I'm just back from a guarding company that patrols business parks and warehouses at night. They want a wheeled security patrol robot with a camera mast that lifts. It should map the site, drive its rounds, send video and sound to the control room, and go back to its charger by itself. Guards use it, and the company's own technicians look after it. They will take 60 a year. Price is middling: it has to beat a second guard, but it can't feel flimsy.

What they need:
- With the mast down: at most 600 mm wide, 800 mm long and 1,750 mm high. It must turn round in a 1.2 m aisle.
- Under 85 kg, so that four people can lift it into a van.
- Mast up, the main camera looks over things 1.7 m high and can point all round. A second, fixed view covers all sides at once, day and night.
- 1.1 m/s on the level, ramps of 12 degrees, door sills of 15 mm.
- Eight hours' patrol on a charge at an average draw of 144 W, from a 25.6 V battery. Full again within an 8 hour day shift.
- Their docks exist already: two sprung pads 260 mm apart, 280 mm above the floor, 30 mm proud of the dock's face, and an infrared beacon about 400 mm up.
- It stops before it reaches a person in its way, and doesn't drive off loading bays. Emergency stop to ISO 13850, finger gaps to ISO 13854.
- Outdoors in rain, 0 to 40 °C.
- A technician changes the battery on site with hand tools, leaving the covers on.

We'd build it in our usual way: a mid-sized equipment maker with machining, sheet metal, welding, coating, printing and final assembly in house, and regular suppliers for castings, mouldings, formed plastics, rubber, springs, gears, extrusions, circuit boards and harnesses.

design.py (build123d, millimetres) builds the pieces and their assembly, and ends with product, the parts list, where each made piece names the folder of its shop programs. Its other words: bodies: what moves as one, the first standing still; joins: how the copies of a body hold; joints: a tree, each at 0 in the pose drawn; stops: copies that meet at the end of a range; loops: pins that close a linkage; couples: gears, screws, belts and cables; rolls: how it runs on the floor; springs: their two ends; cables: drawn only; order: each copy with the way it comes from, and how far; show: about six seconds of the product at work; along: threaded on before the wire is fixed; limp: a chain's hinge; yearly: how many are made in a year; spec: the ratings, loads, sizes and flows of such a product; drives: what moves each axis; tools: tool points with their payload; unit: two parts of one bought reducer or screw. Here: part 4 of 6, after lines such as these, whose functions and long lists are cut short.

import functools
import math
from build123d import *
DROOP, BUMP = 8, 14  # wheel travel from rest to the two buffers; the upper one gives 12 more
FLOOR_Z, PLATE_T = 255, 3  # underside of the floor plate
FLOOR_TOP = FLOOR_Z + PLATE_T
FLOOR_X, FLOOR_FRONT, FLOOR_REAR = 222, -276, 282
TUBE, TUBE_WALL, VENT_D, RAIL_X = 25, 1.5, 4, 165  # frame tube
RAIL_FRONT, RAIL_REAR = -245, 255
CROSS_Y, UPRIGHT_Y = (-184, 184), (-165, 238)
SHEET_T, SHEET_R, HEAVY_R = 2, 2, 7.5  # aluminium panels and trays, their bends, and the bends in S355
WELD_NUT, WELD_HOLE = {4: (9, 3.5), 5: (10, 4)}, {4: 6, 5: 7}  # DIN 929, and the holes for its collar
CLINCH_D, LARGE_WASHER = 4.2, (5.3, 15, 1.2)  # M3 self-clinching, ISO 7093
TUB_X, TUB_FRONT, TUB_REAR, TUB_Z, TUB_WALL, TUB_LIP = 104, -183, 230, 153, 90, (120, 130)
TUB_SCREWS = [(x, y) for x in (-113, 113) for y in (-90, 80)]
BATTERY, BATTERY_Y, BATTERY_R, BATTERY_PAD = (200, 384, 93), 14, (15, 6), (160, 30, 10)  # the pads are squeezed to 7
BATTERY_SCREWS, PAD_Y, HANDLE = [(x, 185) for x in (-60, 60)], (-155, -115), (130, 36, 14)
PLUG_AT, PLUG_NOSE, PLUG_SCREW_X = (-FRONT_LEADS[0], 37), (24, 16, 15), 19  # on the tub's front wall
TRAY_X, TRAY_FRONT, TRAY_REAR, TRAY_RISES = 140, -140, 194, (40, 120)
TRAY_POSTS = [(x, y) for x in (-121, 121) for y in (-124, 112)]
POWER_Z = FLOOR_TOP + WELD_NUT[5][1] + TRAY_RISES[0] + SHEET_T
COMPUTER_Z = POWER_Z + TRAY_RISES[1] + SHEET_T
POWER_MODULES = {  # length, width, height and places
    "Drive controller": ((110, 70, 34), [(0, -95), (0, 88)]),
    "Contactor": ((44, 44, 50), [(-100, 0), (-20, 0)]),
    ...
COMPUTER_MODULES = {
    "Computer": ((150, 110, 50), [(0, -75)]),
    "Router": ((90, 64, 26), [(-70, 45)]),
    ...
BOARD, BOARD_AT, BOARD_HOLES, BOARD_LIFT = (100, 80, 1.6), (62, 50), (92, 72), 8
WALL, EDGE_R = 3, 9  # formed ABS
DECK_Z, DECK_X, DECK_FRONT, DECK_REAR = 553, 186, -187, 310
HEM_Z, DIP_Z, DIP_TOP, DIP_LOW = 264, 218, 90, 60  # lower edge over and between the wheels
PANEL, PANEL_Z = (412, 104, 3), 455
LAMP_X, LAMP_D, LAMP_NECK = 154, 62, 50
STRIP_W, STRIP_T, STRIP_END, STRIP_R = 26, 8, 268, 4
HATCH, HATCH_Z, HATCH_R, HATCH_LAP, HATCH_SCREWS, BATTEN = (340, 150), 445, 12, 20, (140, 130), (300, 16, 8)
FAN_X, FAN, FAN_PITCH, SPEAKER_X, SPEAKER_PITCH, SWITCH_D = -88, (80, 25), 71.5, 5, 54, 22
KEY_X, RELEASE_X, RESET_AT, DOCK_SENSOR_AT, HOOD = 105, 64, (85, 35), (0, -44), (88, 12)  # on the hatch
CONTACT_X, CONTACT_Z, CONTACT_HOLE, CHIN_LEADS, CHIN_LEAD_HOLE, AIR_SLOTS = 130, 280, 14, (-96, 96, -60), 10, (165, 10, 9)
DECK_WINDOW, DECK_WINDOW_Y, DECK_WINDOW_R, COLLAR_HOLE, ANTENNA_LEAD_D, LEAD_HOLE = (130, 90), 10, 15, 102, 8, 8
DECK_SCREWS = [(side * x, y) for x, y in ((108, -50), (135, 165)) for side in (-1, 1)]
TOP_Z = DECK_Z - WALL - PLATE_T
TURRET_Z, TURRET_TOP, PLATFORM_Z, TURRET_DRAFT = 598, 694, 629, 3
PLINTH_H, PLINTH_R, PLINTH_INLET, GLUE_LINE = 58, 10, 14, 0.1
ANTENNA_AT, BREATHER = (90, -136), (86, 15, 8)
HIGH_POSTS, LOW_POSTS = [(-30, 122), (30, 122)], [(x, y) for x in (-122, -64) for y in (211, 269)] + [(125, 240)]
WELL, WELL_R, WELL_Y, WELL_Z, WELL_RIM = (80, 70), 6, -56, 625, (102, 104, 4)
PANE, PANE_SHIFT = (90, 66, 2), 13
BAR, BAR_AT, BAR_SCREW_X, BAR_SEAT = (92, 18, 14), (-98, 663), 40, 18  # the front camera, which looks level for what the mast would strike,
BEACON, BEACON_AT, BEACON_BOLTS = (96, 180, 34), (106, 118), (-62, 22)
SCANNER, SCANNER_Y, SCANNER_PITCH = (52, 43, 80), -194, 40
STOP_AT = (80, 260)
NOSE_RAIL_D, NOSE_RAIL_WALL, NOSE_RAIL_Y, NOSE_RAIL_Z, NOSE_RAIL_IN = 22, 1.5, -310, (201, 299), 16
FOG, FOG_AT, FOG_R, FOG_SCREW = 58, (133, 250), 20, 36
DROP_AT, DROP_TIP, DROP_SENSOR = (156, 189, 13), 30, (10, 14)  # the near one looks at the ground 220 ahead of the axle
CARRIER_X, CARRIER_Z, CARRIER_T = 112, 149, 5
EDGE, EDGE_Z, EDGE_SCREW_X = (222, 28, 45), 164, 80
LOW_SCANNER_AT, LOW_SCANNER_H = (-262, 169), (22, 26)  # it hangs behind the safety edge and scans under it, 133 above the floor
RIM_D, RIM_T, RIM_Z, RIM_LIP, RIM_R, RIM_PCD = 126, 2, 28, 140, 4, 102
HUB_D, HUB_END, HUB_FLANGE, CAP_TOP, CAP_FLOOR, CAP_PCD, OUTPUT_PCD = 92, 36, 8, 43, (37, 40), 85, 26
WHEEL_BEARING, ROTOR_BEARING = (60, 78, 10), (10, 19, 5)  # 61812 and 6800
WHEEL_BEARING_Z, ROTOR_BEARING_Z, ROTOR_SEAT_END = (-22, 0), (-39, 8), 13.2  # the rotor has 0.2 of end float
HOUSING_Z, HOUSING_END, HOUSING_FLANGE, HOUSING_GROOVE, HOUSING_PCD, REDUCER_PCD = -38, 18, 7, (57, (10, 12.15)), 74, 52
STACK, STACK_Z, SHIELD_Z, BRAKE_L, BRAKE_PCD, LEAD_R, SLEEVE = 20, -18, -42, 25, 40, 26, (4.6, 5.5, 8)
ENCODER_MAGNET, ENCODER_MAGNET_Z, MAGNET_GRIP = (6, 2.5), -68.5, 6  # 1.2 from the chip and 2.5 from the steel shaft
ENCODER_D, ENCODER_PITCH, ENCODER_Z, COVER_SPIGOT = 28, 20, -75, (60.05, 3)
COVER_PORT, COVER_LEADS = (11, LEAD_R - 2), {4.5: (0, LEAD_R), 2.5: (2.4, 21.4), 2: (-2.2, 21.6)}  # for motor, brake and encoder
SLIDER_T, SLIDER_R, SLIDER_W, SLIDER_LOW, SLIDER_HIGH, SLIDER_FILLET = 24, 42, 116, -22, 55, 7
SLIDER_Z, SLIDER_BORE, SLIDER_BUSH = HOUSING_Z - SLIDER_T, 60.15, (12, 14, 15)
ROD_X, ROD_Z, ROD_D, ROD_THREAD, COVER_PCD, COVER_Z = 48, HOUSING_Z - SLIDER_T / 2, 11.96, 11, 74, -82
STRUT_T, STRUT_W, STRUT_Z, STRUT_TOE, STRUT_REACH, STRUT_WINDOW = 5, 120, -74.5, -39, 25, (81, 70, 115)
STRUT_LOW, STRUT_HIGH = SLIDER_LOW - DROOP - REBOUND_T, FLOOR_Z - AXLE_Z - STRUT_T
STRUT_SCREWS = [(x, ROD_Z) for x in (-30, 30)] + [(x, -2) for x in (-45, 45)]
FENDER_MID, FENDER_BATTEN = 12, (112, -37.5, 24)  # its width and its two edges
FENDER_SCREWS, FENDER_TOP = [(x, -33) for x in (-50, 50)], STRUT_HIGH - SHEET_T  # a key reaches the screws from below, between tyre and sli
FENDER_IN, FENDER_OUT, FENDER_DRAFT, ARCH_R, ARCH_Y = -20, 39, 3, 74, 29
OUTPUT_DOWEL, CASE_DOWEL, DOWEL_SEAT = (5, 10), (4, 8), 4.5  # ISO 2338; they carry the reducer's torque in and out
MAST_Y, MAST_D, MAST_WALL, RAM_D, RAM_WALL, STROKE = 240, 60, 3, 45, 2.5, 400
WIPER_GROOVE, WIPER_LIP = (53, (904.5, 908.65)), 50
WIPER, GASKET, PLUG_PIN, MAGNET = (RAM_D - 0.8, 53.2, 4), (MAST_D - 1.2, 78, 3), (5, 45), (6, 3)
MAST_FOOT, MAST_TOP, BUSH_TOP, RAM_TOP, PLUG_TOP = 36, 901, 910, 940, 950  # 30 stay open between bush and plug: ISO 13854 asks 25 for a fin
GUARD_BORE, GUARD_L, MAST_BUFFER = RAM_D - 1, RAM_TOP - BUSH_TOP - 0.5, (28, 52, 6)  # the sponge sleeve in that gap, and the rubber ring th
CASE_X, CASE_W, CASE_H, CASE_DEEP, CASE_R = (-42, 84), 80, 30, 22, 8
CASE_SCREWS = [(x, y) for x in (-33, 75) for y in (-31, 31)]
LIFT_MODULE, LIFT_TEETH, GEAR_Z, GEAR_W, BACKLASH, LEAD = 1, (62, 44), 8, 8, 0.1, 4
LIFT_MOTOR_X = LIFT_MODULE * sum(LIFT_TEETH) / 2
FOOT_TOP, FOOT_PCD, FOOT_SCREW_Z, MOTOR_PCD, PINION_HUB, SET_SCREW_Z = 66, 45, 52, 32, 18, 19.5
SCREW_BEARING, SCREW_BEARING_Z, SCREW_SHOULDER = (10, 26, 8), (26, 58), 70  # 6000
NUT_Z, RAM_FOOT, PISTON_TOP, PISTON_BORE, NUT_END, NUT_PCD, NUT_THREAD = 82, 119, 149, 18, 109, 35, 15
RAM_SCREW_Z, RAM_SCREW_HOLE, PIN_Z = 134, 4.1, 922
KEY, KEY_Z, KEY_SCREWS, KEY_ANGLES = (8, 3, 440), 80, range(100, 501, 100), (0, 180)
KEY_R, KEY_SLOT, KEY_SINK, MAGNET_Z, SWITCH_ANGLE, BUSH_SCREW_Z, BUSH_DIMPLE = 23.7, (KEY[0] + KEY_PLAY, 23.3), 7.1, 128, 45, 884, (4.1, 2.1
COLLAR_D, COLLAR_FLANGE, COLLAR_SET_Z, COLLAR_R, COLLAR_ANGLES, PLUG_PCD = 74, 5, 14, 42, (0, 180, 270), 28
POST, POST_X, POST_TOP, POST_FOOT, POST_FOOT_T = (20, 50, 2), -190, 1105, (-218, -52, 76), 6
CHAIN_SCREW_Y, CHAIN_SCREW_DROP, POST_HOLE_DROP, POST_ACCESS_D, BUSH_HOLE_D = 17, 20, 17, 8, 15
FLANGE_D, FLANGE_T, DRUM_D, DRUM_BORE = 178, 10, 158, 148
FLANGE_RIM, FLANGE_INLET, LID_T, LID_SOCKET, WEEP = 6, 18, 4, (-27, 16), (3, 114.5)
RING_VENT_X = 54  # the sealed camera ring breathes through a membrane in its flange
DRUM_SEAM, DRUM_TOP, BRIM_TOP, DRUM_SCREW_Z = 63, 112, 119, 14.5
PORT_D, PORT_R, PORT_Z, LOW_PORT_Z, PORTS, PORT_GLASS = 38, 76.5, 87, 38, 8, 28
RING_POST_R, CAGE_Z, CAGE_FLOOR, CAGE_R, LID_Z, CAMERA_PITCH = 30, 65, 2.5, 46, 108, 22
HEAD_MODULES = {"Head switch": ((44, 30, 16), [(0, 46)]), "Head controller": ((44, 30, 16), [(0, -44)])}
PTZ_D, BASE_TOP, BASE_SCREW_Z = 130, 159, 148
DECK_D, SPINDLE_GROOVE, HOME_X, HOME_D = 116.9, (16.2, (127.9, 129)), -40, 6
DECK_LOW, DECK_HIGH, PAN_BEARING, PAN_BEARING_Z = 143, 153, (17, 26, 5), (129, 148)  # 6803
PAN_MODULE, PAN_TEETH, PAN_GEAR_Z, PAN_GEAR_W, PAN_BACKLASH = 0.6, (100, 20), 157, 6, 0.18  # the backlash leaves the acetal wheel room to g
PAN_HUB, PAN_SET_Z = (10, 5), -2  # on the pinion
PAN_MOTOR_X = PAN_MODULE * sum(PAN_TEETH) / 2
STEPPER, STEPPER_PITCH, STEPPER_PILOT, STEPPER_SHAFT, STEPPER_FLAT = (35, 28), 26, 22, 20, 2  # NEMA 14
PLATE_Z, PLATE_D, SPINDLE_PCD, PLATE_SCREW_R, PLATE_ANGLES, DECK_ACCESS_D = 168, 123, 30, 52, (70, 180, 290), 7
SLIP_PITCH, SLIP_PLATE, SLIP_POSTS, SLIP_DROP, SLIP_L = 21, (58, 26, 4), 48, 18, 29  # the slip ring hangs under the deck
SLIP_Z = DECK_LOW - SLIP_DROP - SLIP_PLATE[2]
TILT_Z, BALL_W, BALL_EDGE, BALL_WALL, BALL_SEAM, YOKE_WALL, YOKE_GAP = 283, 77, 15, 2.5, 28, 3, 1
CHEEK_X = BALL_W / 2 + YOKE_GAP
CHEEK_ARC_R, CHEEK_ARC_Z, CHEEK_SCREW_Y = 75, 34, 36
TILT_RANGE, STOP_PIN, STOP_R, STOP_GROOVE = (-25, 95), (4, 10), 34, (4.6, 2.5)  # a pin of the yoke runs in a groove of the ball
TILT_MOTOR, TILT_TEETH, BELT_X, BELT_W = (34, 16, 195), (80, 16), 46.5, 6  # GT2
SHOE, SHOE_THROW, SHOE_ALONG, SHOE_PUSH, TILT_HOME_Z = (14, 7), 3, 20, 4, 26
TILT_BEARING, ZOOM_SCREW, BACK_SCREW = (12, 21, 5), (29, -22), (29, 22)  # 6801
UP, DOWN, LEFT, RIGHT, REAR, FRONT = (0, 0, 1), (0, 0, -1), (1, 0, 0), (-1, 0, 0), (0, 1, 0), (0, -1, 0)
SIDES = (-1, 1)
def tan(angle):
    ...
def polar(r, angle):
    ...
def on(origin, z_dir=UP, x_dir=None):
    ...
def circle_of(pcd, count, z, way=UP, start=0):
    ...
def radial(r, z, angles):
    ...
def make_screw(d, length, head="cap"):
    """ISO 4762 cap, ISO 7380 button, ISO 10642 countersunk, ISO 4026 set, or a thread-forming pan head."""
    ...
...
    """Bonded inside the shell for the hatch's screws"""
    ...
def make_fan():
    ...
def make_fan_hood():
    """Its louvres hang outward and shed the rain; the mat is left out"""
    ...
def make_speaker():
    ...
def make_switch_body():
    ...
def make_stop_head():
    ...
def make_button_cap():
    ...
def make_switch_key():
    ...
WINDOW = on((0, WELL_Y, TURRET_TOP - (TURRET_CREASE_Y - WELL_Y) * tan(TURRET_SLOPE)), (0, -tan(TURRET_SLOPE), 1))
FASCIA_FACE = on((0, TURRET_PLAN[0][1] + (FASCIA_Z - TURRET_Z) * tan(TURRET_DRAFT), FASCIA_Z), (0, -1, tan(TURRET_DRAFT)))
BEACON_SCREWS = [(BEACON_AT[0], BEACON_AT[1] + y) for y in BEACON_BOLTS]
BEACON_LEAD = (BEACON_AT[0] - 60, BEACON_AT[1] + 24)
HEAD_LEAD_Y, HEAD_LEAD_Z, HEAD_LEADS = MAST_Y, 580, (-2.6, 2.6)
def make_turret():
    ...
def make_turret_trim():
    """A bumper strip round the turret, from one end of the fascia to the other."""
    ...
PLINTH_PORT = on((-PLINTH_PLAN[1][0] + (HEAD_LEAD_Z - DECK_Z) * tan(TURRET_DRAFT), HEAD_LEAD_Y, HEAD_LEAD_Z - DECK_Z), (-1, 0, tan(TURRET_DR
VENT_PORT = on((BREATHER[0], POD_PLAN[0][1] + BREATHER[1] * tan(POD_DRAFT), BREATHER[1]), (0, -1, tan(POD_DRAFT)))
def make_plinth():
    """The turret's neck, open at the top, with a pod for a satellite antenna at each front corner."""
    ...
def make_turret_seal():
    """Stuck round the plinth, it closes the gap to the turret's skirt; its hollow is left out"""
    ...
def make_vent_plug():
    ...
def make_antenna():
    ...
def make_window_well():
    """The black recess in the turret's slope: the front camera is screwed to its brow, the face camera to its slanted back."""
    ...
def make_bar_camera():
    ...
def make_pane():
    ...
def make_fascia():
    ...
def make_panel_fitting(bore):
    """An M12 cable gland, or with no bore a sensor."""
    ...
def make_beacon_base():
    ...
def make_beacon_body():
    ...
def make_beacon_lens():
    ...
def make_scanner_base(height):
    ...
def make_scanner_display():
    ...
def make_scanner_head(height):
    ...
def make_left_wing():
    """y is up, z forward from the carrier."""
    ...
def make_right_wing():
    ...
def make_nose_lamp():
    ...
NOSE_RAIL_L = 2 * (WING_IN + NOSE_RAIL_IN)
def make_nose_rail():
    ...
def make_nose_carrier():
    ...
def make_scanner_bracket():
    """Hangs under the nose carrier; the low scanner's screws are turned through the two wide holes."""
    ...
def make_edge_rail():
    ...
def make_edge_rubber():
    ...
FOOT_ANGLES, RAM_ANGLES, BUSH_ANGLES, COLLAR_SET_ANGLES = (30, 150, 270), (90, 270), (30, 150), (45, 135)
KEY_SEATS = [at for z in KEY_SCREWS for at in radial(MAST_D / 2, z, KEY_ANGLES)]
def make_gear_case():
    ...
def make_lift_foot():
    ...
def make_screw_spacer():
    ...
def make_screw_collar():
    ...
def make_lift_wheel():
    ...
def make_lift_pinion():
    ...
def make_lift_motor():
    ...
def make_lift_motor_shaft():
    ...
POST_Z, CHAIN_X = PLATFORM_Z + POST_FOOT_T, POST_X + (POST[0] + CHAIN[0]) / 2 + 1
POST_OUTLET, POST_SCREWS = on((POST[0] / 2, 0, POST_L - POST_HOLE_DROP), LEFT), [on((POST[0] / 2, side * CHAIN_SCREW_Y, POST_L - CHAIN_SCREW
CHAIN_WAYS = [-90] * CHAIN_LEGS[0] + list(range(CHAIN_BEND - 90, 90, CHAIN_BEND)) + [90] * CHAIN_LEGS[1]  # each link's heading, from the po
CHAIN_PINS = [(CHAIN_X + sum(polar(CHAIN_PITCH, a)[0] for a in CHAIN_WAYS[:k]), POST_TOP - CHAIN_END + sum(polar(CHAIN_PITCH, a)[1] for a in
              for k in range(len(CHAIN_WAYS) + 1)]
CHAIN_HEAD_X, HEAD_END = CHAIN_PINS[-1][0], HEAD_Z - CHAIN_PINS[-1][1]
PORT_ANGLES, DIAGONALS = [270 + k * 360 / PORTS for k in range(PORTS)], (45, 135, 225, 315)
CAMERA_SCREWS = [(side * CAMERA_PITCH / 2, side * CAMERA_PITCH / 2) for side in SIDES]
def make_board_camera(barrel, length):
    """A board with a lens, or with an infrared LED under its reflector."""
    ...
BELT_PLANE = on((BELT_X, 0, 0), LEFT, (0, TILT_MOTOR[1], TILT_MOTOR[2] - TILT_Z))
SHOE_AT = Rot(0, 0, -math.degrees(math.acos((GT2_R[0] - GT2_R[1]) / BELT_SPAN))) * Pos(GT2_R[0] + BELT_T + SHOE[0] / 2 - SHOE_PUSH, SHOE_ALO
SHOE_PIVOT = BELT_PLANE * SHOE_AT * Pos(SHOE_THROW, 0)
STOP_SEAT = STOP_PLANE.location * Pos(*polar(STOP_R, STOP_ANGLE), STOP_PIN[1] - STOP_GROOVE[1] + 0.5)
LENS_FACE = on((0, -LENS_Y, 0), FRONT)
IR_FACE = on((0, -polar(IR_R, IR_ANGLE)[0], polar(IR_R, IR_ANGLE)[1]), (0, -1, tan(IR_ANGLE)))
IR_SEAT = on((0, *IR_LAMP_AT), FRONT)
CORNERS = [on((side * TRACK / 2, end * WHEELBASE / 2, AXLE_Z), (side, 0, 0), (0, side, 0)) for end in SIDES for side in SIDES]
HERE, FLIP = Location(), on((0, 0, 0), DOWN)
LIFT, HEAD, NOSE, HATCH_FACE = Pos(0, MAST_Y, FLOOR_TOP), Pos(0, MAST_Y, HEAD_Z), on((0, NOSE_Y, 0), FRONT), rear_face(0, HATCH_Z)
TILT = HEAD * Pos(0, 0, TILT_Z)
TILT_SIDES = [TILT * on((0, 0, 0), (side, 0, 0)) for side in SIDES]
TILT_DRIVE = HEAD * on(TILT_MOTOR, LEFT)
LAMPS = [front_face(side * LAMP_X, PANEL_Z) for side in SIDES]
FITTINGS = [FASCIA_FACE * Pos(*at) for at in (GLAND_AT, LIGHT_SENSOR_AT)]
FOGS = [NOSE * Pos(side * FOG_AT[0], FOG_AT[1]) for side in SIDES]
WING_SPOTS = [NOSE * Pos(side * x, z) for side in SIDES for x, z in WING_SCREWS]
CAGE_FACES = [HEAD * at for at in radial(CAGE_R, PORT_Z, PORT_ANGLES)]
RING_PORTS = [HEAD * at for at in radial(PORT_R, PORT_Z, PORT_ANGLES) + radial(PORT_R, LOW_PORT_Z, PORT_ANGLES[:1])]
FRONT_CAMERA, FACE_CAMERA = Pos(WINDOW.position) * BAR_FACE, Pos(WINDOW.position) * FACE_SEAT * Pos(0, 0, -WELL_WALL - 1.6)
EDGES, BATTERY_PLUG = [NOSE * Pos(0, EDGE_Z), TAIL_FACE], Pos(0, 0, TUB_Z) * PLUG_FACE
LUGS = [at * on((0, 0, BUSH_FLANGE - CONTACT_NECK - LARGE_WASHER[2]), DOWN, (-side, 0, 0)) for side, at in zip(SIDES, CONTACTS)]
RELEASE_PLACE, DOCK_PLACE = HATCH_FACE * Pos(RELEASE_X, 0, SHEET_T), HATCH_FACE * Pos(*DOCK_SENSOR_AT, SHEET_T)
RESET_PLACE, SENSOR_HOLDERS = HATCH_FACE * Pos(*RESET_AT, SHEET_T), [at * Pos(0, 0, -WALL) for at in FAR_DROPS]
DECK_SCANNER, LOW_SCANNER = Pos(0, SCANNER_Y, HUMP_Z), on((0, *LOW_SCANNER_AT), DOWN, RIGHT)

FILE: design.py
BEACON_PLACE, STOP_PLACE, KEY_PLACE = Pos(*BEACON_AT, TURRET_TOP), Pos(*STOP_AT, PLATFORM_Z), HATCH_FACE * Pos(KEY_X, 0, SHEET_T)
FENDER_SEAT = Pos(0, FENDER_TOP, FENDER_MID) * Rot(-FENDER_DRAFT, 0, 0) * Pos(0, -FENDER_TOP, -FENDER_MID)  # its drafted top lies flat under the batten


def each(frames, *places):
    return [frame * place for frame in frames for place in places or [HERE]]


def level(z, spots=((0, 0),), way=UP):
    return [on((x, y, z), way) for x, y in spots]


def square(pitch, z):
    return [Pos(i * pitch / 2, j * pitch / 2, z) for i in SIDES for j in SIDES]


def on_rods(y, way):
    return [on((side * ROD_X, y, ROD_Z), way) for side in SIDES]


def in_chain(x, z, way):
    return on((x, MAST_Y, z), FRONT, (polar(1, way)[0], 0, polar(1, way)[1]))


AT = {
    "Floor plate": level(FLOOR_Z), "Top plate": level(TOP_Z),
    "Side rail": [on((side * RAIL_X, RAIL_FRONT, FLOOR_TOP + TUBE / 2), REAR, (-side, 0, 0)) for side in SIDES],
    "Cross rail": [on((-CROSS_L / 2, y, FLOOR_TOP + TUBE / 2), LEFT) for y in CROSS_Y],
    "Upright": level(FLOOR_TOP + TUBE, [(side * RAIL_X, y) for y in UPRIGHT_Y for side in SIDES]),
    "Top rail": [on((-CROSS_L / 2, UPRIGHT_Y[1], TOP_Z - TUBE / 2), LEFT)], "High pillar": level(TOP_Z + PLATE_T, HIGH_POSTS), "Low pillar": level(TOP_Z + PLATE_T, LOW_POSTS),
    "Floor nut": level(FLOOR_TOP, TRAY_POSTS + TUB_SCREWS) + level(FLOOR_Z, CHIN_SCREWS, DOWN), "Deck nut": level(TOP_Z, DECK_SCREWS, DOWN), "Collar nut": level(TOP_Z, COLLAR_SCREWS, DOWN),
    "Tub screw": level(FLOOR_Z - SHEET_T, TUB_SCREWS, DOWN),
    "Power tray nut": level(POWER_Z - SHEET_T, module_screws(POWER_MODULES), DOWN), "Computer tray nut": level(COMPUTER_Z - SHEET_T, module_screws(COMPUTER_MODULES) + BOARD_POSTS, DOWN),
    "Grommet": level(FLOOR_Z, GROMMET_SPOTS),
    "Battery tub": level(TUB_Z), "Battery": level(TUB_Z + SHEET_T, [(0, BATTERY_Y)]), "Battery pad": level(FLOOR_Z - BATTERY_PAD[2], [(0, y) for y in PAD_Y]),
    "Battery plug": [BATTERY_PLUG], "Plug screw": each([BATTERY_PLUG], *circle_of(2 * PLUG_SCREW_X, 2, -SHEET_T, DOWN)), "Battery screw": level(TUB_Z, BATTERY_SCREWS, DOWN),
    "Lower tray post": level(FLOOR_TOP + WELD_NUT[5][1], TRAY_POSTS), "Upper tray post": level(POWER_Z, TRAY_POSTS), "Tray screw": level(COMPUTER_Z, TRAY_POSTS),
    "Power tray": level(POWER_Z), "Computer tray": level(COMPUTER_Z),
    **{name: level(POWER_Z, spots) for name, (_, spots) in POWER_MODULES.items()},
    **{name: level(COMPUTER_Z, spots) for name, (_, spots) in COMPUTER_MODULES.items()},
    **{name: each([HEAD], *level(FLANGE_T, spots)) for name, (_, spots) in HEAD_MODULES.items()},
    "Power module screw": level(POWER_Z + 2, module_screws(POWER_MODULES)), "Computer module screw": level(COMPUTER_Z + 2, module_screws(COMPUTER_MODULES)),
    "Board post": level(COMPUTER_Z, BOARD_POSTS), "Chassis board": level(COMPUTER_Z + BOARD_LIFT, [BOARD_AT]), "Board screw": level(COMPUTER_Z + BOARD_LIFT + BOARD[2], BOARD_POSTS),

    **{name: CORNERS for name in ("Motor housing", "End shield", "Rotor shaft", "Magnet holder", "Brake cover", "Hub", "Drive cap", "Hub cap", "Tyre", "Slider", "Strut")},
    **{name: each(CORNERS, Pos(0, 0, STACK_Z)) for name in ("Wheel stator", "Wheel rotor")},
    **{name: each(CORNERS, Pos(0, 0, HOUSING_END)) for name in ("Reducer case", "Reducer sun", "Reducer output")},
    **{f"Rotor bearing {ring}": each(CORNERS, *[Pos(0, 0, z) for z in ROTOR_BEARING_Z]) for ring in ("inner", "outer")},
    **{f"Wheel bearing {ring}": each(CORNERS, *[Pos(0, 0, z) for z in WHEEL_BEARING_Z]) for ring in ("inner", "outer")},
    "Bearing spacer": each(CORNERS, Pos(0, 0, WHEEL_BEARING_Z[0] + WHEEL_BEARING[2])), "Hub seal": each(CORNERS, Pos(0, 0, -30)),
    "Wheel circlip": each(CORNERS, Pos(0, 0, WHEEL_BEARING_Z[1] + WHEEL_BEARING[2])),
    "Brake": each(CORNERS, on((0, 0, SHIELD_Z), DOWN)), "Brake disc": each(CORNERS, on((0, 0, SHIELD_Z), DOWN, RIGHT)),
    "Lead sleeve": each(CORNERS, Pos(0, LEAD_R, SHIELD_Z)), "Cover grommet": each(CORNERS, Pos(0, COVER_PORT[1], COVER_Z)),
    "Brake screw": each(CORNERS, *circle_of(BRAKE_PCD, 3, SHIELD_Z - BRAKE_L, DOWN, 30)),

    "Encoder magnet": each(CORNERS, on((0, 0, ENCODER_MAGNET_Z), DOWN)), "Encoder": each(CORNERS, Pos(0, 0, ENCODER_Z)),
    "Encoder screw": each(CORNERS, *circle_of(ENCODER_PITCH, 2, ENCODER_Z + 1.6)), "Cover screw": each(CORNERS, *circle_of(COVER_PCD, 2, SLIDER_Z - 3, DOWN, 90)),
    "Housing screw": each(CORNERS, *circle_of(HOUSING_PCD, 4, SLIDER_Z, DOWN, 45)), "Reducer screw": each(CORNERS, *circle_of(REDUCER_PCD, 4, HOUSING_END + 15, UP, 45)),
    "Output screw": each(CORNERS, *circle_of(OUTPUT_PCD, 4, CAP_FLOOR[1])), "Cap screw": each(CORNERS, *circle_of(CAP_PCD, 6, CAP_TOP)),
    "Case dowel": each(CORNERS, Pos(*CASE_DOWEL_AT, HOUSING_END + DOWEL_SEAT - CASE_DOWEL[1])), "Output dowel": each(CORNERS, Pos(*OUTPUT_DOWEL_AT, CAP_FLOOR[1] + 0.5 - OUTPUT_DOWEL[1])),
    "Rim half": each(CORNERS, FLIP, HERE), "Rim screw": each(CORNERS, *circle_of(RIM_PCD, 5, RIM_T)),
    "Slider bush": each(CORNERS, *on_rods(SLIDER_LOW + SLIDER_BUSH[2], FRONT), *on_rods(SLIDER_HIGH - SLIDER_BUSH[2], REAR)),
    "Guide rod": each(CORNERS, *on_rods(STRUT_LOW, REAR)), "Spring": each(CORNERS[:2], *on_rods(SLIDER_HIGH, REAR)), "Rear spring": each(CORNERS[2:], *on_rods(SLIDER_HIGH, REAR)),
    "Bump buffer": each(CORNERS, *on_rods(SLIDER_HIGH + BUMP, REAR)), "Rebound buffer": each(CORNERS, *on_rods(STRUT_LOW, REAR)),
    "Rod screw": each(CORNERS, *on_rods(STRUT_LOW - STRUT_T, FRONT), *on_rods(STRUT_HIGH + STRUT_T, REAR)),
    **{name: each(CORNERS, DAMPER_SEAT) for name in ("Damper", "Damper rod")}, "Damper screw": each(CORNERS, DAMPER_TOP * Pos(0, 0, -0.2)),
    "Fender": each(CORNERS, FENDER_SEAT), "Fender batten": each(CORNERS, on((0, STRUT_HIGH, 0), FRONT)),
    "Fender screw": each(CORNERS, *[on((x, FENDER_TOP, z), FRONT) for x, z in FENDER_SCREWS]),
    "Strut screw": level(FLOOR_TOP, corner_holes(STRUT_SCREWS)),

    **{name: [HERE] for name in ("Shell", "Hem seal", "Turret", "Turret trim", "Turret seal", "Front chin", "Rear chin", "Sill seal", "Nose carrier", "Scanner bracket", "Tail carrier")},
    "Carrier screw": level(FLOOR_TOP + SHEET_T, NOSE_BOLTS), "Tail screw": level(FLOOR_TOP + SHEET_T, TAIL_BOLTS),
    "Chin screw": level(FLOOR_TOP + SHEET_T, CHIN_SCREWS), "Bracket screw": level(FLOOR_TOP + SHEET_T, BRACKET_BOLTS),
    "Inlet filter": [on((side * AIR_SLOTS[0], FLOOR_REAR, CONTACT_Z), FRONT) for side in SIDES],
    "Rear drop sensor": REAR_DROPS, "Rear drop sensor nut": each(REAR_DROPS, on((0, 0, -SHEET_T), DOWN)),
    "Sensor holder": SENSOR_HOLDERS, "Far drop sensor": each(SENSOR_HOLDERS, FAR_DROP_SEAT),
    "Ground camera": [GROUND_CAMERA], "Ground camera screw": each([GROUND_CAMERA], *circle_of(2 * BAR_SCREW_X, 2, 5)),
    "Ground camera nut": each([GROUND_CAMERA], *circle_of(2 * BAR_SCREW_X, 2, -SHEET_T, DOWN)),
    "Contact bush": CONTACTS, "Charging contact": each(CONTACTS, Pos(0, 0, BUSH_FLANGE)), "Contact washer": each(CONTACTS, on((0, 0, -CARRIER_T), DOWN)),
    "Lug washer": each(LUGS, Pos(0, 0, -LARGE_WASHER[2])), "Contact lug": LUGS, "Spring washer": each(LUGS, Pos(0, 0, LUG_T)), "Contact screw": each(LUGS, Pos(0, 0, LUG_T + SPRING_WASHER[2])),
    "Chin grommet": [on((x, CHIN_REAR, CONTACT_Z), REAR) for x in CHIN_LEADS], "Harness clip": each(CLIPS, on((0, 0, -WALL), DOWN)), "Shoulder screw": CLIPS,
    "Front panel": [front_face(0, PANEL_Z)], "Headlamp": each(LAMPS, Pos(0, 0, PANEL[2])), "Headlamp lens": each(LAMPS, Pos(0, 0, PANEL[2] + 2)),
    "Headlamp nut": each(LAMPS, on((0, 0, -WALL), DOWN)),
    "Sonar": SONARS, "Rub strip": [side_face(side, 0, HEM_Z + STRIP_W / 2 - 2) for side in SIDES],
    "Hatch": [HATCH_FACE], "Batten": each([HATCH_FACE], *level(-WALL, [(0, side * HATCH_SCREWS[1] / 2) for side in SIDES], DOWN)),
    "Hatch screw": each([HATCH_FACE], *level(SHEET_T, HATCH_SPOTS)),
    "Fan": [HATCH_FACE * Pos(FAN_X, 0) * FLIP], "Fan hood": [HATCH_FACE * Pos(FAN_X, 0, SHEET_T)], "Fan screw": each([HATCH_FACE * Pos(FAN_X, 0)], *square(FAN_PITCH, SHEET_T + 2)),
    "Speaker": [HATCH_FACE * Pos(SPEAKER_X, 0) * FLIP], "Speaker screw": each([HATCH_FACE * Pos(SPEAKER_X, 0)], *square(SPEAKER_PITCH, SHEET_T)),
    "Key switch": [KEY_PLACE], "Switch key": [KEY_PLACE], "Key switch nut": [KEY_PLACE * on((0, 0, -SHEET_T), DOWN)],
    "Release button": [RELEASE_PLACE], "Release button cap": [RELEASE_PLACE], "Release button nut": [RELEASE_PLACE * on((0, 0, -SHEET_T), DOWN)],
    "Reset button": [RESET_PLACE], "Reset button cap": [RESET_PLACE], "Reset button nut": [RESET_PLACE * on((0, 0, -SHEET_T), DOWN)],
    "Dock sensor": [DOCK_PLACE], "Dock sensor nut": [DOCK_PLACE * on((0, 0, -SHEET_T), DOWN)],
    "Stop button": [STOP_PLACE], "Stop button head": [STOP_PLACE], "Stop button nut": [STOP_PLACE * on((0, 0, -WALL), DOWN)],
    "Plinth": level(DECK_Z), "Antenna": level(DECK_Z, [(side * ANTENNA_AT[0], ANTENNA_AT[1]) for side in SIDES]), "Deck washer": level(DECK_Z, DECK_SCREWS),
    "Deck screw": level(DECK_Z + LARGE_WASHER[2], DECK_SCREWS), "Post foot screw": level(POST_Z, LOW_POSTS[:4]),
    **{name: level(TURRET_TOP + z, HIGH_POSTS) + level(PLATFORM_Z + z, LOW_POSTS[4:]) for name, z in (("Turret washer", 0), ("Turret screw", LARGE_WASHER[2]))},
    "Window well": [Pos(WINDOW.position)], "Pane": [WINDOW * Pos(0, PANE_SHIFT, WELL_RIM[2] - PANE[2])], "Front camera": [FRONT_CAMERA], "Face camera": [FACE_CAMERA],
    "Front camera screw": each([FRONT_CAMERA], *circle_of(2 * BAR_SCREW_X, 2, 5)), "Face camera screw": each([FACE_CAMERA], *level(0, CAMERA_SCREWS, DOWN)),
    "Beacon grommet": level(TURRET_TOP, [BEACON_LEAD]), "Plinth grommet": [Pos(0, 0, DECK_Z) * PLINTH_PORT], "Vent plug": [Pos(0, 0, DECK_Z) * VENT_PORT],
    "Deck coaming": level(DECK_Z, [(0, DECK_WINDOW_Y)]),
    "Fascia": [FASCIA_FACE], "Gland": each(FITTINGS[:1], Pos(0, 0, WALL)), "Light sensor": each(FITTINGS[1:], Pos(0, 0, WALL)), "Fitting nut": each(FITTINGS, on((0, 0, -WALL), DOWN)),
    "Beacon base": [BEACON_PLACE], "Beacon body": [BEACON_PLACE], "Beacon screw": level(TURRET_TOP - WALL, BEACON_SCREWS, DOWN),
    **{f"Beacon {colour} lens": [BEACON_PLACE * Pos(0, side * (BEACON[1] / 4 - 1.5), 24)] for colour, side in zip(("red", "blue"), SIDES)},
    "Deck scanner": [DECK_SCANNER], "Deck scanner display": [DECK_SCANNER], "Deck scanner head": [DECK_SCANNER * Pos(0, 0, SCANNER[1])],
    "Low scanner": [LOW_SCANNER], "Low scanner head": [LOW_SCANNER * Pos(0, 0, LOW_SCANNER_H[0])],
    "Scanner screw": each([DECK_SCANNER, LOW_SCANNER], *circle_of(SCANNER_PITCH, 2, -WALL, DOWN)),
    "Left wing": [NOSE], "Right wing": [NOSE], "Nose rail": [on((-NOSE_RAIL_L / 2, NOSE_RAIL_Y, z), LEFT) for z in NOSE_RAIL_Z],
    "Nose lamp": FOGS, "Nose lamp screw": each(FOGS, *circle_of(2 * FOG_SCREW, 2, 12, DOWN, 90)),
    "Wing insert": each(WING_SPOTS, FLIP), "Wing screw": each(WING_SPOTS, on((0, 0, -CARRIER_T), DOWN)),
    "Edge rail": EDGES, "Edge rubber": EDGES, "Edge screw": each(EDGES, *circle_of(2 * EDGE_SCREW_X, 2, -CARRIER_T, DOWN)),
    "Drop sensor": [NOSE * on((side * DROP_AT[0], *DROP_AT[1:]), (0, -1, tan(DROP_TIP))) * Pos(0, 0, -DROP_SENSOR[1]) for side in SIDES],

    **{name: [LIFT] for name in ("Gear case", "Lift foot", "Screw spacer", "Lift wheel", "Lead screw", "Parallel key", "Lead nut", "Piston", "Inner tube", "Mast tube", "Top bush",
                                 "Mast plug", "Screw collar")},
    **{name: [LIFT * on((LIFT_MOTOR_X, 0, CASE_H), DOWN)] for name in ("Lift motor", "Lift motor shaft")},
    **{f"Screw bearing {ring}": [LIFT * Pos(0, 0, z) for z in SCREW_BEARING_Z] for ring in ("inner", "outer")},
    "Lift pinion": [LIFT * Pos(LIFT_MOTOR_X, 0) * Rot(0, 0, 180 / LIFT_TEETH[1])], "Pinion set screw": each([LIFT * Pos(LIFT_MOTOR_X, 0)], *radial(PINION_HUB / 2, SET_SCREW_Z, [0])),
    "Wheel nut": [LIFT * on((0, 0, GEAR_Z), DOWN)], "Case screw": each([LIFT], *level(-PLATE_T, CASE_SCREWS, DOWN)),
    "Foot screw": each([LIFT], *circle_of(FOOT_PCD, 4, CASE_DEEP, DOWN, 45)), "Lift motor screw": each([LIFT * Pos(LIFT_MOTOR_X, 0)], *circle_of(MOTOR_PCD, 4, CASE_DEEP, DOWN, 45)),
    "Mast screw": each([LIFT], *radial(MAST_D / 2, FOOT_SCREW_Z, FOOT_ANGLES)), "Guide key": [LIFT * Rot(0, 0, a - 90) * Pos(0, KEY_R + KEY[1] / 2, KEY_Z) for a in KEY_ANGLES],
    "Key screw": each(each([LIFT], *KEY_SEATS), Pos(0, 0, -0.2)), "Piston screw": each([LIFT], *radial(RAM_D / 2, RAM_SCREW_Z, RAM_ANGLES)),
    "Nut screw": each([LIFT], *circle_of(NUT_PCD, 3, NUT_Z - 6, DOWN, 90)), "Mast magnet": each([LIFT], *radial(RAM_D / 2 - 1, MAGNET_Z, [SWITCH_ANGLE])),
    "Screw steady": [LIFT * Pos(0, 0, PISTON_TOP + STROKE)], "Steady washer": [LIFT * Pos(0, 0, PISTON_TOP + STROKE + 8)], "Steady screw": [LIFT * Pos(0, 0, PISTON_TOP + STROKE + 9.6)],
    "Plug pin": each([LIFT], *radial(-PLUG_PIN[1] / 2, PIN_Z, RAM_ANGLES[:1])), "Bush screw": each([LIFT], *radial(MAST_D / 2 - 0.2, BUSH_SCREW_Z, BUSH_ANGLES)),
    "Wiper": [LIFT * Pos(0, 0, WIPER_GROOVE[1][0])], "Finger guard": [LIFT * Pos(0, 0, RAM_TOP - GUARD_L)], "Mast buffer": [LIFT * Pos(0, 0, FOOT_TOP)],
    "Mast collar": level(TOP_Z + PLATE_T, [(0, MAST_Y)]), "Collar screw": level(TOP_Z + PLATE_T + COLLAR_FLANGE, COLLAR_SCREWS),
    "Collar set screw": each([Pos(0, MAST_Y)], *radial(MAST_D / 2 + 6, TOP_Z + PLATE_T + COLLAR_SET_Z, COLLAR_SET_ANGLES)), "Mast gasket": level(PLATFORM_Z, [(0, MAST_Y)]),
    "End switch": each([LIFT], *radial(MAST_D / 2, MAGNET_Z, [SWITCH_ANGLE])),
    "Post foot": level(PLATFORM_Z, [(0, MAST_Y)]), "Chain post": level(POST_Z, [(POST_X, MAST_Y)]), "Post plug": level(POST_TOP, [(POST_X, MAST_Y)]),
    "Lead bush": level(PLATFORM_Z, [(POST_X, MAST_Y)]), "Post bush": [Pos(POST_X, MAST_Y, POST_Z) * POST_OUTLET * FLIP],
    "Chain link": [in_chain(*pin, way) for pin, way in zip(CHAIN_PINS, CHAIN_WAYS)], "Fixed chain end": [in_chain(CHAIN_X, POST_TOP, -90)],
    "Moving chain end": [in_chain(*CHAIN_PINS[-1], 90)],
    "Post chain screw": [on((POST_X + POST[0] / 2 - POST[2], MAST_Y + side * CHAIN_SCREW_Y, POST_TOP - CHAIN_SCREW_DROP), RIGHT) for side in SIDES],
    "Head chain screw": each([HEAD], *level(FLANGE_T, [(CHAIN_HEAD_X, side * CHAIN_SCREW_Y) for side in SIDES])),

    **{name: [HEAD] for name in ("Head flange", "Lower drum", "Upper drum", "Camera cage", "Pan base", "Pan deck", "Pan spindle", "Pan spacer")},
    "Flange screw": each([HEAD], *circle_of(PLUG_PCD, 4, FLANGE_T, UP, 45)), "Head module screw": each([HEAD], *level(FLANGE_T + 2, module_screws(HEAD_MODULES))),
    "Head grommet": [HEAD * on((CHAIN_HEAD_X, 0, FLANGE_T), UP, REAR)], "Head vent plug": [HEAD * Pos(RING_VENT_X, 0, FLANGE_T)],
    "Drum screw": each([HEAD], *radial(DRUM_D / 2, DRUM_SCREW_Z, DIAGONALS)),
    **{name: each([HEAD], *circle_of(2 * RING_POST_R, 4, z, UP, 45)) for name, z in (("Lower ring post", FLANGE_T), ("Upper ring post", CAGE_Z + CAGE_FLOOR), ("Lid screw", LID_Z + LID_T))},
    "Ring camera": CAGE_FACES[::2], "Ring lamp": CAGE_FACES[1::2], "Camera screw": each(CAGE_FACES, *level(1.6, CAMERA_SCREWS)),
    "Port ring": RING_PORTS, "Port glass": each(RING_PORTS[:PORTS], Pos(0, 0, -2.5)), "Microphone": RING_PORTS[PORTS:],
    **{name: [HEAD * Pos(0, 0, SLIP_Z)] for name in ("Slip ring plate", "Slip ring", "Slip ring rotor")}, "Rotor sleeve": [HEAD * Pos(0, 0, SLIP_Z + SLIP_L)],
    **{name: each([HEAD], *circle_of(pitch, 2, z, DOWN, 90))
       for name, pitch, z in (("Slip ring post", SLIP_POSTS, DECK_LOW), ("Slip plate screw", SLIP_POSTS, SLIP_Z), ("Slip ring screw", SLIP_PITCH, SLIP_Z - 2))},
    "Pan socket": [HEAD * Pos(LID_SOCKET[0], 0, LID_Z + LID_T)], "Pan socket nut": [HEAD * on((LID_SOCKET[0], 0, LID_Z), DOWN)],
    **{f"Pan bearing {ring}": [HEAD * Pos(0, 0, z) for z in PAN_BEARING_Z] for ring in ("inner", "outer")}, "Pan circlip": [HEAD * on((0, 0, PAN_BEARING_Z[0]), DOWN)],
    **{name: [HEAD * Pos(PAN_MOTOR_X, 0, DECK_LOW)] for name in ("Pan motor", "Pan motor shaft")}, "Pan motor screw": each([HEAD * Pos(PAN_MOTOR_X, 0)], *square(STEPPER_PITCH, DECK_HIGH)),
    "Pan wheel": [HEAD * Pos(0, 0, PAN_GEAR_Z)], "Pan pinion": [HEAD * Pos(PAN_MOTOR_X, 0, PAN_GEAR_Z) * Rot(0, 0, 180 / PAN_TEETH[1])],
    "Pan set screw": each([HEAD * Pos(PAN_MOTOR_X, 0, PAN_GEAR_Z)], *radial(STEPPER_FLAT + 3, PAN_SET_Z, [0])), "Spindle bush": [HEAD * on((0, 0, PLATE_Z + SHEET_T), DOWN)],
    "Belt shoe": [TILT * BELT_PLANE * SHOE_AT], "Shoe screw": [TILT * SHOE_PIVOT * Pos(0, 0, SHOE[1])],
    "Tilt sensor": [TILT * on((-CHEEK_X, 0, TILT_HOME_Z), RIGHT)], "Tilt magnet": [TILT * on((BALL_WALL - BALL_W / 2, 0, TILT_HOME_Z), LEFT)],
    "Home sensor": [HEAD * Pos(HOME_X, 0, DECK_LOW - 6)], "Home magnet": [HEAD * on((HOME_X, 0, PLATE_Z), DOWN)], "Base screw": each([HEAD], *radial(PTZ_D / 2, BASE_SCREW_Z, DIAGONALS)),
    "Pan plate": [HEAD * Pos(0, 0, PLATE_Z)], "Spindle screw": each([HEAD], *circle_of(SPINDLE_PCD, 3, PLATE_Z + SHEET_T, UP, 60)),
    "Yoke screw": each([HEAD], *level(PLATE_Z, [polar(PLATE_SCREW_R, a) for a in PLATE_ANGLES], DOWN)),
    "Tilt motor": [TILT_DRIVE], "Tilt motor shaft": [TILT_DRIVE], "Tilt motor screw": each([TILT_DRIVE], *square(STEPPER_PITCH, SHEET_T)),
    "Motor pulley": [TILT_DRIVE * Pos(0, 0, BELT_X - TILT_MOTOR[0])], "Tilt pulley": [TILT_SIDES[1] * Pos(0, 0, BELT_X)],
    "Pulley set screw": each([TILT_DRIVE], *radial(STEPPER_FLAT + 4, BELT_X - TILT_MOTOR[0] - 3.5, [0])), "Tilt belt": [TILT * BELT_PLANE],
    **{name: [TILT] for name in ("Yoke", "Ball", "Ball back", "Zoom block")}, "Cheek": [TILT * Rot(0, 0, 180), TILT], "Trunnion": TILT_SIDES,
    **{f"Tilt bearing {ring}": each(TILT_SIDES, Pos(0, 0, CHEEK_X)) for ring in ("inner", "outer")},
    "Cheek screw": each(TILT_SIDES, *circle_of(2 * CHEEK_SCREW_Y, 2, CHEEK_X + YOKE_WALL + 5)),
    "Zoom screw": [TILT * on((side * ZOOM_SCREW[0], BALL_SEAM - 4, ZOOM_SCREW[1]), REAR) for side in SIDES],
    "Back screw": [TILT * on((side * BACK_SCREW[0], BALL_SEAM + 2.5, BACK_SCREW[1]), REAR) for side in SIDES],
    "Lens glass": [TILT * LENS_FACE * Pos(0, 0, -2)], "Lamp filter": [TILT * IR_FACE * Pos(0, 0, -2)], "Infrared lamp": [TILT * IR_SEAT],
    "Stop pin": [TILT * STOP_SEAT * Pos(0, 0, -STOP_PIN[1])],
}


def placed(name, piece):
    return [at * piece for at in AT[name]]


if __name__ == "__main__":
    assembly = Compound(children=[
        *placed("Floor plate", make_floor_plate()),  # Floor plate
        *placed("Top plate", make_top_plate()),  # Top plate
        *placed("Side rail", make_side_rail()),  # Side rail
        *placed("Cross rail", make_cross_rail()),  # Cross rail
        *placed("Upright", make_upright()),  # Upright
        *placed("Top rail", make_top_rail()),  # Top rail
        *placed("High pillar", make_high_pillar()),  # High pillar
        *placed("Low pillar", make_low_pillar()),  # Low pillar
        *placed("Floor nut", make_weld_nut(5)),  # Floor nut
        *placed("Deck nut", make_weld_nut(5)),  # Deck nut
        *placed("Collar nut", make_weld_nut(4)),  # Collar nut
        *placed("Grommet", make_grommet()),  # Grommet
        *placed("Battery tub", make_battery_tub()),  # Battery tub
        *placed("Battery", make_battery()),  # Battery
        *placed("Tub screw", make_screw(5, 10)),  # Tub screw
        *placed("Battery plug", make_battery_plug()),  # Battery plug
        *placed("Plug screw", make_screw(4, 8, "button")),  # Plug screw
        *placed("Battery screw", make_screw(5, 10)),  # Battery screw
        *placed("Battery pad", make_battery_pad()),  # Battery pad
        *placed("Lower tray post", make_standoff(5, TRAY_RISES[0], 6)),  # Lower tray post
        *placed("Upper tray post", make_standoff(5, TRAY_RISES[1], 8)),  # Upper tray post
        *placed("Tray screw", make_screw(5, 10)),  # Tray screw
        *placed("Power tray", make_power_tray()),  # Power tray
        *placed("Computer tray", make_computer_tray()),  # Computer tray
        *placed("Power tray nut", make_clinch_nut()),  # Power tray nut
        *placed("Computer tray nut", make_clinch_nut()),  # Computer tray nut
        *placed("Drive controller", make_module(*POWER_MODULES["Drive controller"][0])),  # Drive controller
        *placed("Contactor", make_module(*POWER_MODULES["Contactor"][0])),  # Contactor
        *placed("Fuse block", make_module(*COMPUTER_MODULES["Fuse block"][0])),  # Fuse block
        *placed("Branch fuse block", make_module(*COMPUTER_MODULES["Branch fuse block"][0])),  # Branch fuse block
        *placed("Plug block", make_plug_block()),  # Plug block
        *placed("Converter", make_module(*POWER_MODULES["Converter"][0])),  # Converter
        *placed("Lift driver", make_module(*POWER_MODULES["Lift driver"][0])),  # Lift driver
        *placed("Drive fuse block", make_module(*POWER_MODULES["Drive fuse block"][0])),  # Drive fuse block
        *placed("Precharge unit", make_module(*POWER_MODULES["Precharge unit"][0])),  # Precharge unit
        *placed("Safety relay", make_module(*POWER_MODULES["Safety relay"][0])),  # Safety relay
        *placed("Computer", make_module(*COMPUTER_MODULES["Computer"][0])),  # Computer
        *placed("Router", make_module(*COMPUTER_MODULES["Router"][0])),  # Router
        *placed("Inertial unit", make_module(*COMPUTER_MODULES["Inertial unit"][0])),  # Inertial unit
        *placed("Head switch", make_module(*HEAD_MODULES["Head switch"][0])),  # Head switch
        *placed("Head controller", make_module(*HEAD_MODULES["Head controller"][0])),  # Head controller
        *placed("Power module screw", make_screw(3, 6)),  # Power module screw
        *placed("Computer module screw", make_screw(3, 6)),  # Computer module screw
        *placed("Board post", make_standoff(3, BOARD_LIFT, 6)),  # Board post
        *placed("Chassis board", make_chassis_board()),  # Chassis board
        *placed("Board screw", make_screw(3, 6)),  # Board screw
        *placed("Motor housing", make_motor_housing()),  # Motor housing
        *placed("End shield", make_end_shield()),  # End shield
        *placed("Rotor shaft", make_rotor_shaft()),  # Rotor shaft
        *placed("Brake cover", make_brake_cover()),  # Brake cover
        *placed("Cover grommet", make_cover_grommet()),  # Cover grommet
        *placed("Bearing spacer", make_bearing_spacer()),  # Bearing spacer
        *placed("Hub", make_hub()),  # Hub
        *placed("Drive cap", make_drive_cap()),  # Drive cap
        *placed("Hub cap", make_hub_cap()),  # Hub cap
        *placed("Rim half", make_rim_half()),  # Rim half
        *placed("Tyre", make_tyre()),  # Tyre
        *placed("Slider", make_slider()),  # Slider
        *placed("Strut", make_strut()),  # Strut
        *placed("Fender", make_fender()),  # Fender
        *placed("Guide rod", make_guide_rod()),  # Guide rod
        *placed("Spring", make_spring()),  # Spring
        *placed("Rear spring", make_spring()),  # Rear spring
        *placed("Bump buffer", make_bump_buffer()),  # Bump buffer
        *placed("Rebound buffer", make_rebound_buffer()),  # Rebound buffer
        *placed("Damper", make_damper()),  # Damper

        *placed("Damper rod", make_damper_rod()),  # Damper rod
        *placed("Damper screw", make_screw(5, 12, "sunk")),  # Damper screw
        *placed("Wheel stator", make_stator()),  # Wheel stator
        *placed("Wheel rotor", make_ring(26, 33.8, STACK)),  # Wheel rotor
        *placed("Reducer case", make_reducer_case()),  # Reducer case
        *placed("Reducer sun", make_reducer_input()),  # Reducer sun
        *placed("Reducer output", make_reducer_output()),  # Reducer output
        *placed("Rotor bearing inner", make_inner_ring(*ROTOR_BEARING)),  # Rotor bearing inner
        *placed("Rotor bearing outer", make_outer_ring(*ROTOR_BEARING)),  # Rotor bearing outer
        *placed("Wheel bearing inner", make_inner_ring(*WHEEL_BEARING)),  # Wheel bearing inner
        *placed("Wheel bearing outer", make_outer_ring(*WHEEL_BEARING)),  # Wheel bearing outer
        *placed("Hub seal", make_ring(64, 78.3, 7)),  # Hub seal
        *placed("Wheel circlip", make_circlip(57, 65.5, 2)),  # Wheel circlip
        *placed("Lead sleeve", make_ring(SLEEVE[0], SLEEVE[1] + 0.3, SLEEVE[2])),  # Lead sleeve
        *placed("Brake", make_brake()),  # Brake
        *placed("Brake disc", make_brake_disc()),  # Brake disc
        *placed("Brake screw", make_screw(3, 30)),  # Brake screw
        *placed("Magnet holder", make_magnet_holder()),  # Magnet holder
        *placed("Encoder magnet", make_ring(0, *ENCODER_MAGNET)),  # Encoder magnet
        *placed("Encoder", make_encoder()),  # Encoder
        *placed("Encoder screw", make_screw(2.2, 6.5, "pan")),  # Encoder screw
        *placed("Cover screw", make_screw(3, 8)),  # Cover screw
        *placed("Housing screw", make_screw(4, 30)),  # Housing screw
        *placed("Reducer screw", make_screw(3, 20)),  # Reducer screw
        *placed("Output screw", make_screw(4, 10)),  # Output screw
        *placed("Output dowel", make_dowel(*OUTPUT_DOWEL)),  # Output dowel
        *placed("Case dowel", make_dowel(*CASE_DOWEL)),  # Case dowel
        *placed("Cap screw", make_screw(3, 12, "button")),  # Cap screw
        *placed("Rim screw", make_screw(5, 12)),  # Rim screw
        *placed("Slider bush", make_ring(SLIDER_BUSH[0], SLIDER_BUSH[1] + 0.05, SLIDER_BUSH[2])),  # Slider bush
        *placed("Rod screw", make_screw(5, 14)),  # Rod screw
        *placed("Fender batten", make_fender_batten()),  # Fender batten
        *placed("Fender screw", make_screw(4, 6)),  # Fender screw
        *placed("Strut screw", make_screw(5, 8)),  # Strut screw
        *placed("Shell", make_shell()),  # Shell
        *placed("Front chin", make_front_chin()),  # Front chin
        *placed("Ground camera", make_bar_camera()),  # Ground camera
        *placed("Ground camera screw", make_screw(3, 10)),  # Ground camera screw
        *placed("Ground camera nut", make_clinch_nut()),  # Ground camera nut
        *placed("Rear chin", make_rear_chin()),  # Rear chin
        *placed("Hem seal", make_hem_seal()),  # Hem seal
        *placed("Sill seal", make_sill_seal()),  # Sill seal
        *placed("Inlet filter", make_inlet_filter()),  # Inlet filter
        *placed("Rear drop sensor", make_panel_fitting(0)),  # Rear drop sensor
        *placed("Rear drop sensor nut", make_nut(12, 16, 4)),  # Rear drop sensor nut
        *placed("Carrier screw", make_screw(5, 10)),  # Carrier screw
        *placed("Chin screw", make_screw(5, 10, "button")),  # Chin screw
        *placed("Tail carrier", make_tail_carrier()),  # Tail carrier
        *placed("Tail screw", make_screw(5, 10)),  # Tail screw
        *placed("Chin grommet", make_sealing_grommet(CHIN_LEAD_HOLE, SHEET_T, 4)),  # Chin grommet
        *placed("Contact bush", make_contact_bush()),  # Contact bush
        *placed("Charging contact", make_charging_contact()),  # Charging contact
        *placed("Contact washer", make_ring(*NYLON_WASHER)),  # Contact washer
        *placed("Lug washer", make_ring(*LARGE_WASHER)),  # Lug washer
        *placed("Contact lug", make_lug()),  # Contact lug
        *placed("Spring washer", make_ring(*SPRING_WASHER)),  # Spring washer
        *placed("Contact screw", make_screw(5, 14)),  # Contact screw
        *placed("Front panel", make_front_panel()),  # Front panel
        *placed("Sensor holder", make_sensor_holder()),  # Sensor holder
        *placed("Far drop sensor", make_ring(0, *DROP_SENSOR)),  # Far drop sensor
        *placed("Headlamp", make_headlamp()),  # Headlamp
        *placed("Headlamp lens", make_ring(0, LAMP_D - 8, 2)),  # Headlamp lens
        *placed("Headlamp nut", make_ring(LAMP_NECK, LAMP_D, 6)),  # Headlamp nut
        *placed("Sonar", make_sonar()),  # Sonar
        *placed("Harness clip", make_harness_clip()),  # Harness clip
        *placed("Shoulder screw", make_screw(3.5, 9.5, "pan")),  # Shoulder screw
        *placed("Rub strip", make_rub_strip()),  # Rub strip
        *placed("Hatch", make_hatch()),  # Hatch
        *placed("Batten", make_batten()),  # Batten
        *placed("Hatch screw", make_screw(3.5, 13, "pan")),  # Hatch screw
        *placed("Fan", make_fan()),  # Fan
        *placed("Fan hood", make_fan_hood()),  # Fan hood
        *placed("Fan screw", make_screw(4.8, 13, "pan")),  # Fan screw
        *placed("Speaker", make_speaker()),  # Speaker
        *placed("Speaker screw", make_screw(3.5, 9.5, "pan")),  # Speaker screw
        *placed("Key switch", make_switch_body()),  # Key switch
        *placed("Switch key", make_switch_key()),  # Switch key
        *placed("Key switch nut", make_ring(SWITCH_D, 29, 6)),  # Key switch nut
        *placed("Release button", make_switch_body()),  # Release button
        *placed("Release button cap", make_button_cap()),  # Release button cap
        *placed("Release button nut", make_ring(SWITCH_D, 29, 6)),  # Release button nut
        *placed("Reset button", make_switch_body()),  # Reset button
        *placed("Reset button cap", make_button_cap()),  # Reset button cap
        *placed("Reset button nut", make_ring(SWITCH_D, 29, 6)),  # Reset button nut
        *placed("Dock sensor", make_panel_fitting(0)),  # Dock sensor
        *placed("Dock sensor nut", make_nut(12, 16, 4)),  # Dock sensor nut
        *placed("Stop button", make_switch_body()),  # Stop button
        *placed("Stop button head", make_stop_head()),  # Stop button head
        *placed("Stop button nut", make_ring(SWITCH_D, 29, 6)),  # Stop button nut
        *placed("Plinth", make_plinth()),  # Plinth
        *placed("Turret seal", make_turret_seal()),  # Turret seal
        *placed("Vent plug", make_vent_plug()),  # Vent plug
        *placed("Deck coaming", make_deck_coaming()),  # Deck coaming
        *placed("Plinth grommet", make_sealing_grommet(PLINTH_INLET, WALL, 4.4, HEAD_LEADS)),  # Plinth grommet
        *placed("Antenna", make_antenna()),  # Antenna
        *placed("Deck screw", make_screw(5, 16, "button")),  # Deck screw
        *placed("Deck washer", make_ring(*LARGE_WASHER)),  # Deck washer
        *placed("Turret washer", make_ring(*LARGE_WASHER)),  # Turret washer
        *placed("Turret", make_turret()),  # Turret
        *placed("Turret trim", make_turret_trim()),  # Turret trim
        *placed("Turret screw", make_screw(5, 12, "button")),  # Turret screw
        *placed("Post foot screw", make_screw(5, 16, "button")),  # Post foot screw
        *placed("Window well", make_window_well()),  # Window well
        *placed("Pane", make_pane()),  # Pane
        *placed("Front camera", make_bar_camera()),  # Front camera
        *placed("Front camera screw", make_screw(2.9, 13, "pan")),  # Front camera screw
        *placed("Face camera", make_board_camera(22, 18)),  # Face camera
        *placed("Face camera screw", make_screw(2.2, 6.5, "pan")),  # Face camera screw
        *placed("Fascia", make_fascia()),  # Fascia
        *placed("Gland", make_panel_fitting(6)),  # Gland
        *placed("Light sensor", make_panel_fitting(0)),  # Light sensor
        *placed("Fitting nut", make_nut(12, 16, 4)),  # Fitting nut
        *placed("Beacon base", make_beacon_base()),  # Beacon base
        *placed("Beacon body", make_beacon_body()),  # Beacon body
        *placed("Beacon red lens", make_beacon_lens()),  # Beacon red lens
        *placed("Beacon blue lens", make_beacon_lens()),  # Beacon blue lens
        *placed("Beacon screw", make_screw(5, 10)),  # Beacon screw
        *placed("Beacon grommet", make_sealing_grommet(LEAD_HOLE, WALL, 3)),  # Beacon grommet
        *placed("Deck scanner", make_scanner_base(SCANNER[1])),  # Deck scanner
        *placed("Deck scanner display", make_scanner_display()),  # Deck scanner display
        *placed("Deck scanner head", make_scanner_head(SCANNER[2] - SCANNER[1])),  # Deck scanner head
        *placed("Low scanner", make_scanner_base(LOW_SCANNER_H[0])),  # Low scanner
        *placed("Low scanner head", make_scanner_head(LOW_SCANNER_H[1])),  # Low scanner head
        *placed("Scanner screw", make_screw(4, 10)),  # Scanner screw
        *placed("Scanner bracket", make_scanner_bracket()),  # Scanner bracket
        *placed("Bracket screw", make_screw(5, 14)),  # Bracket screw
        *placed("Nose carrier", make_nose_carrier()),  # Nose carrier
        *placed("Left wing", make_left_wing()),  # Left wing
        *placed("Right wing", make_right_wing()),  # Right wing
        *placed("Nose rail", make_nose_rail()),  # Nose rail
        *placed("Nose lamp", make_nose_lamp()),  # Nose lamp
        *placed("Nose lamp screw", make_screw(2.9, 9.5, "pan")),  # Nose lamp screw
        *placed("Drop sensor", make_ring(0, *DROP_SENSOR)),  # Drop sensor
        *placed("Wing insert", make_insert()),  # Wing insert
        *placed("Wing screw", make_screw(4, 12)),  # Wing screw
        *placed("Edge rail", make_edge_rail()),  # Edge rail
        *placed("Edge rubber", make_edge_rubber()),  # Edge rubber
        *placed("Edge screw", make_screw(4, 10)),  # Edge screw
        *placed("Gear case", make_gear_case()),  # Gear case
        *placed("Lift foot", make_lift_foot()),  # Lift foot
        *placed("Screw spacer", make_screw_spacer()),  # Screw spacer
        *placed("Screw collar", make_screw_collar()),  # Screw collar
        *placed("Lift wheel", make_lift_wheel()),  # Lift wheel
        *placed("Lift pinion", make_lift_pinion()),  # Lift pinion
        *placed("Pinion set screw", make_screw(4, 6, "set")),  # Pinion set screw
        *placed("Lift motor", make_lift_motor()),  # Lift motor
        *placed("Lift motor shaft", make_lift_motor_shaft()),  # Lift motor shaft
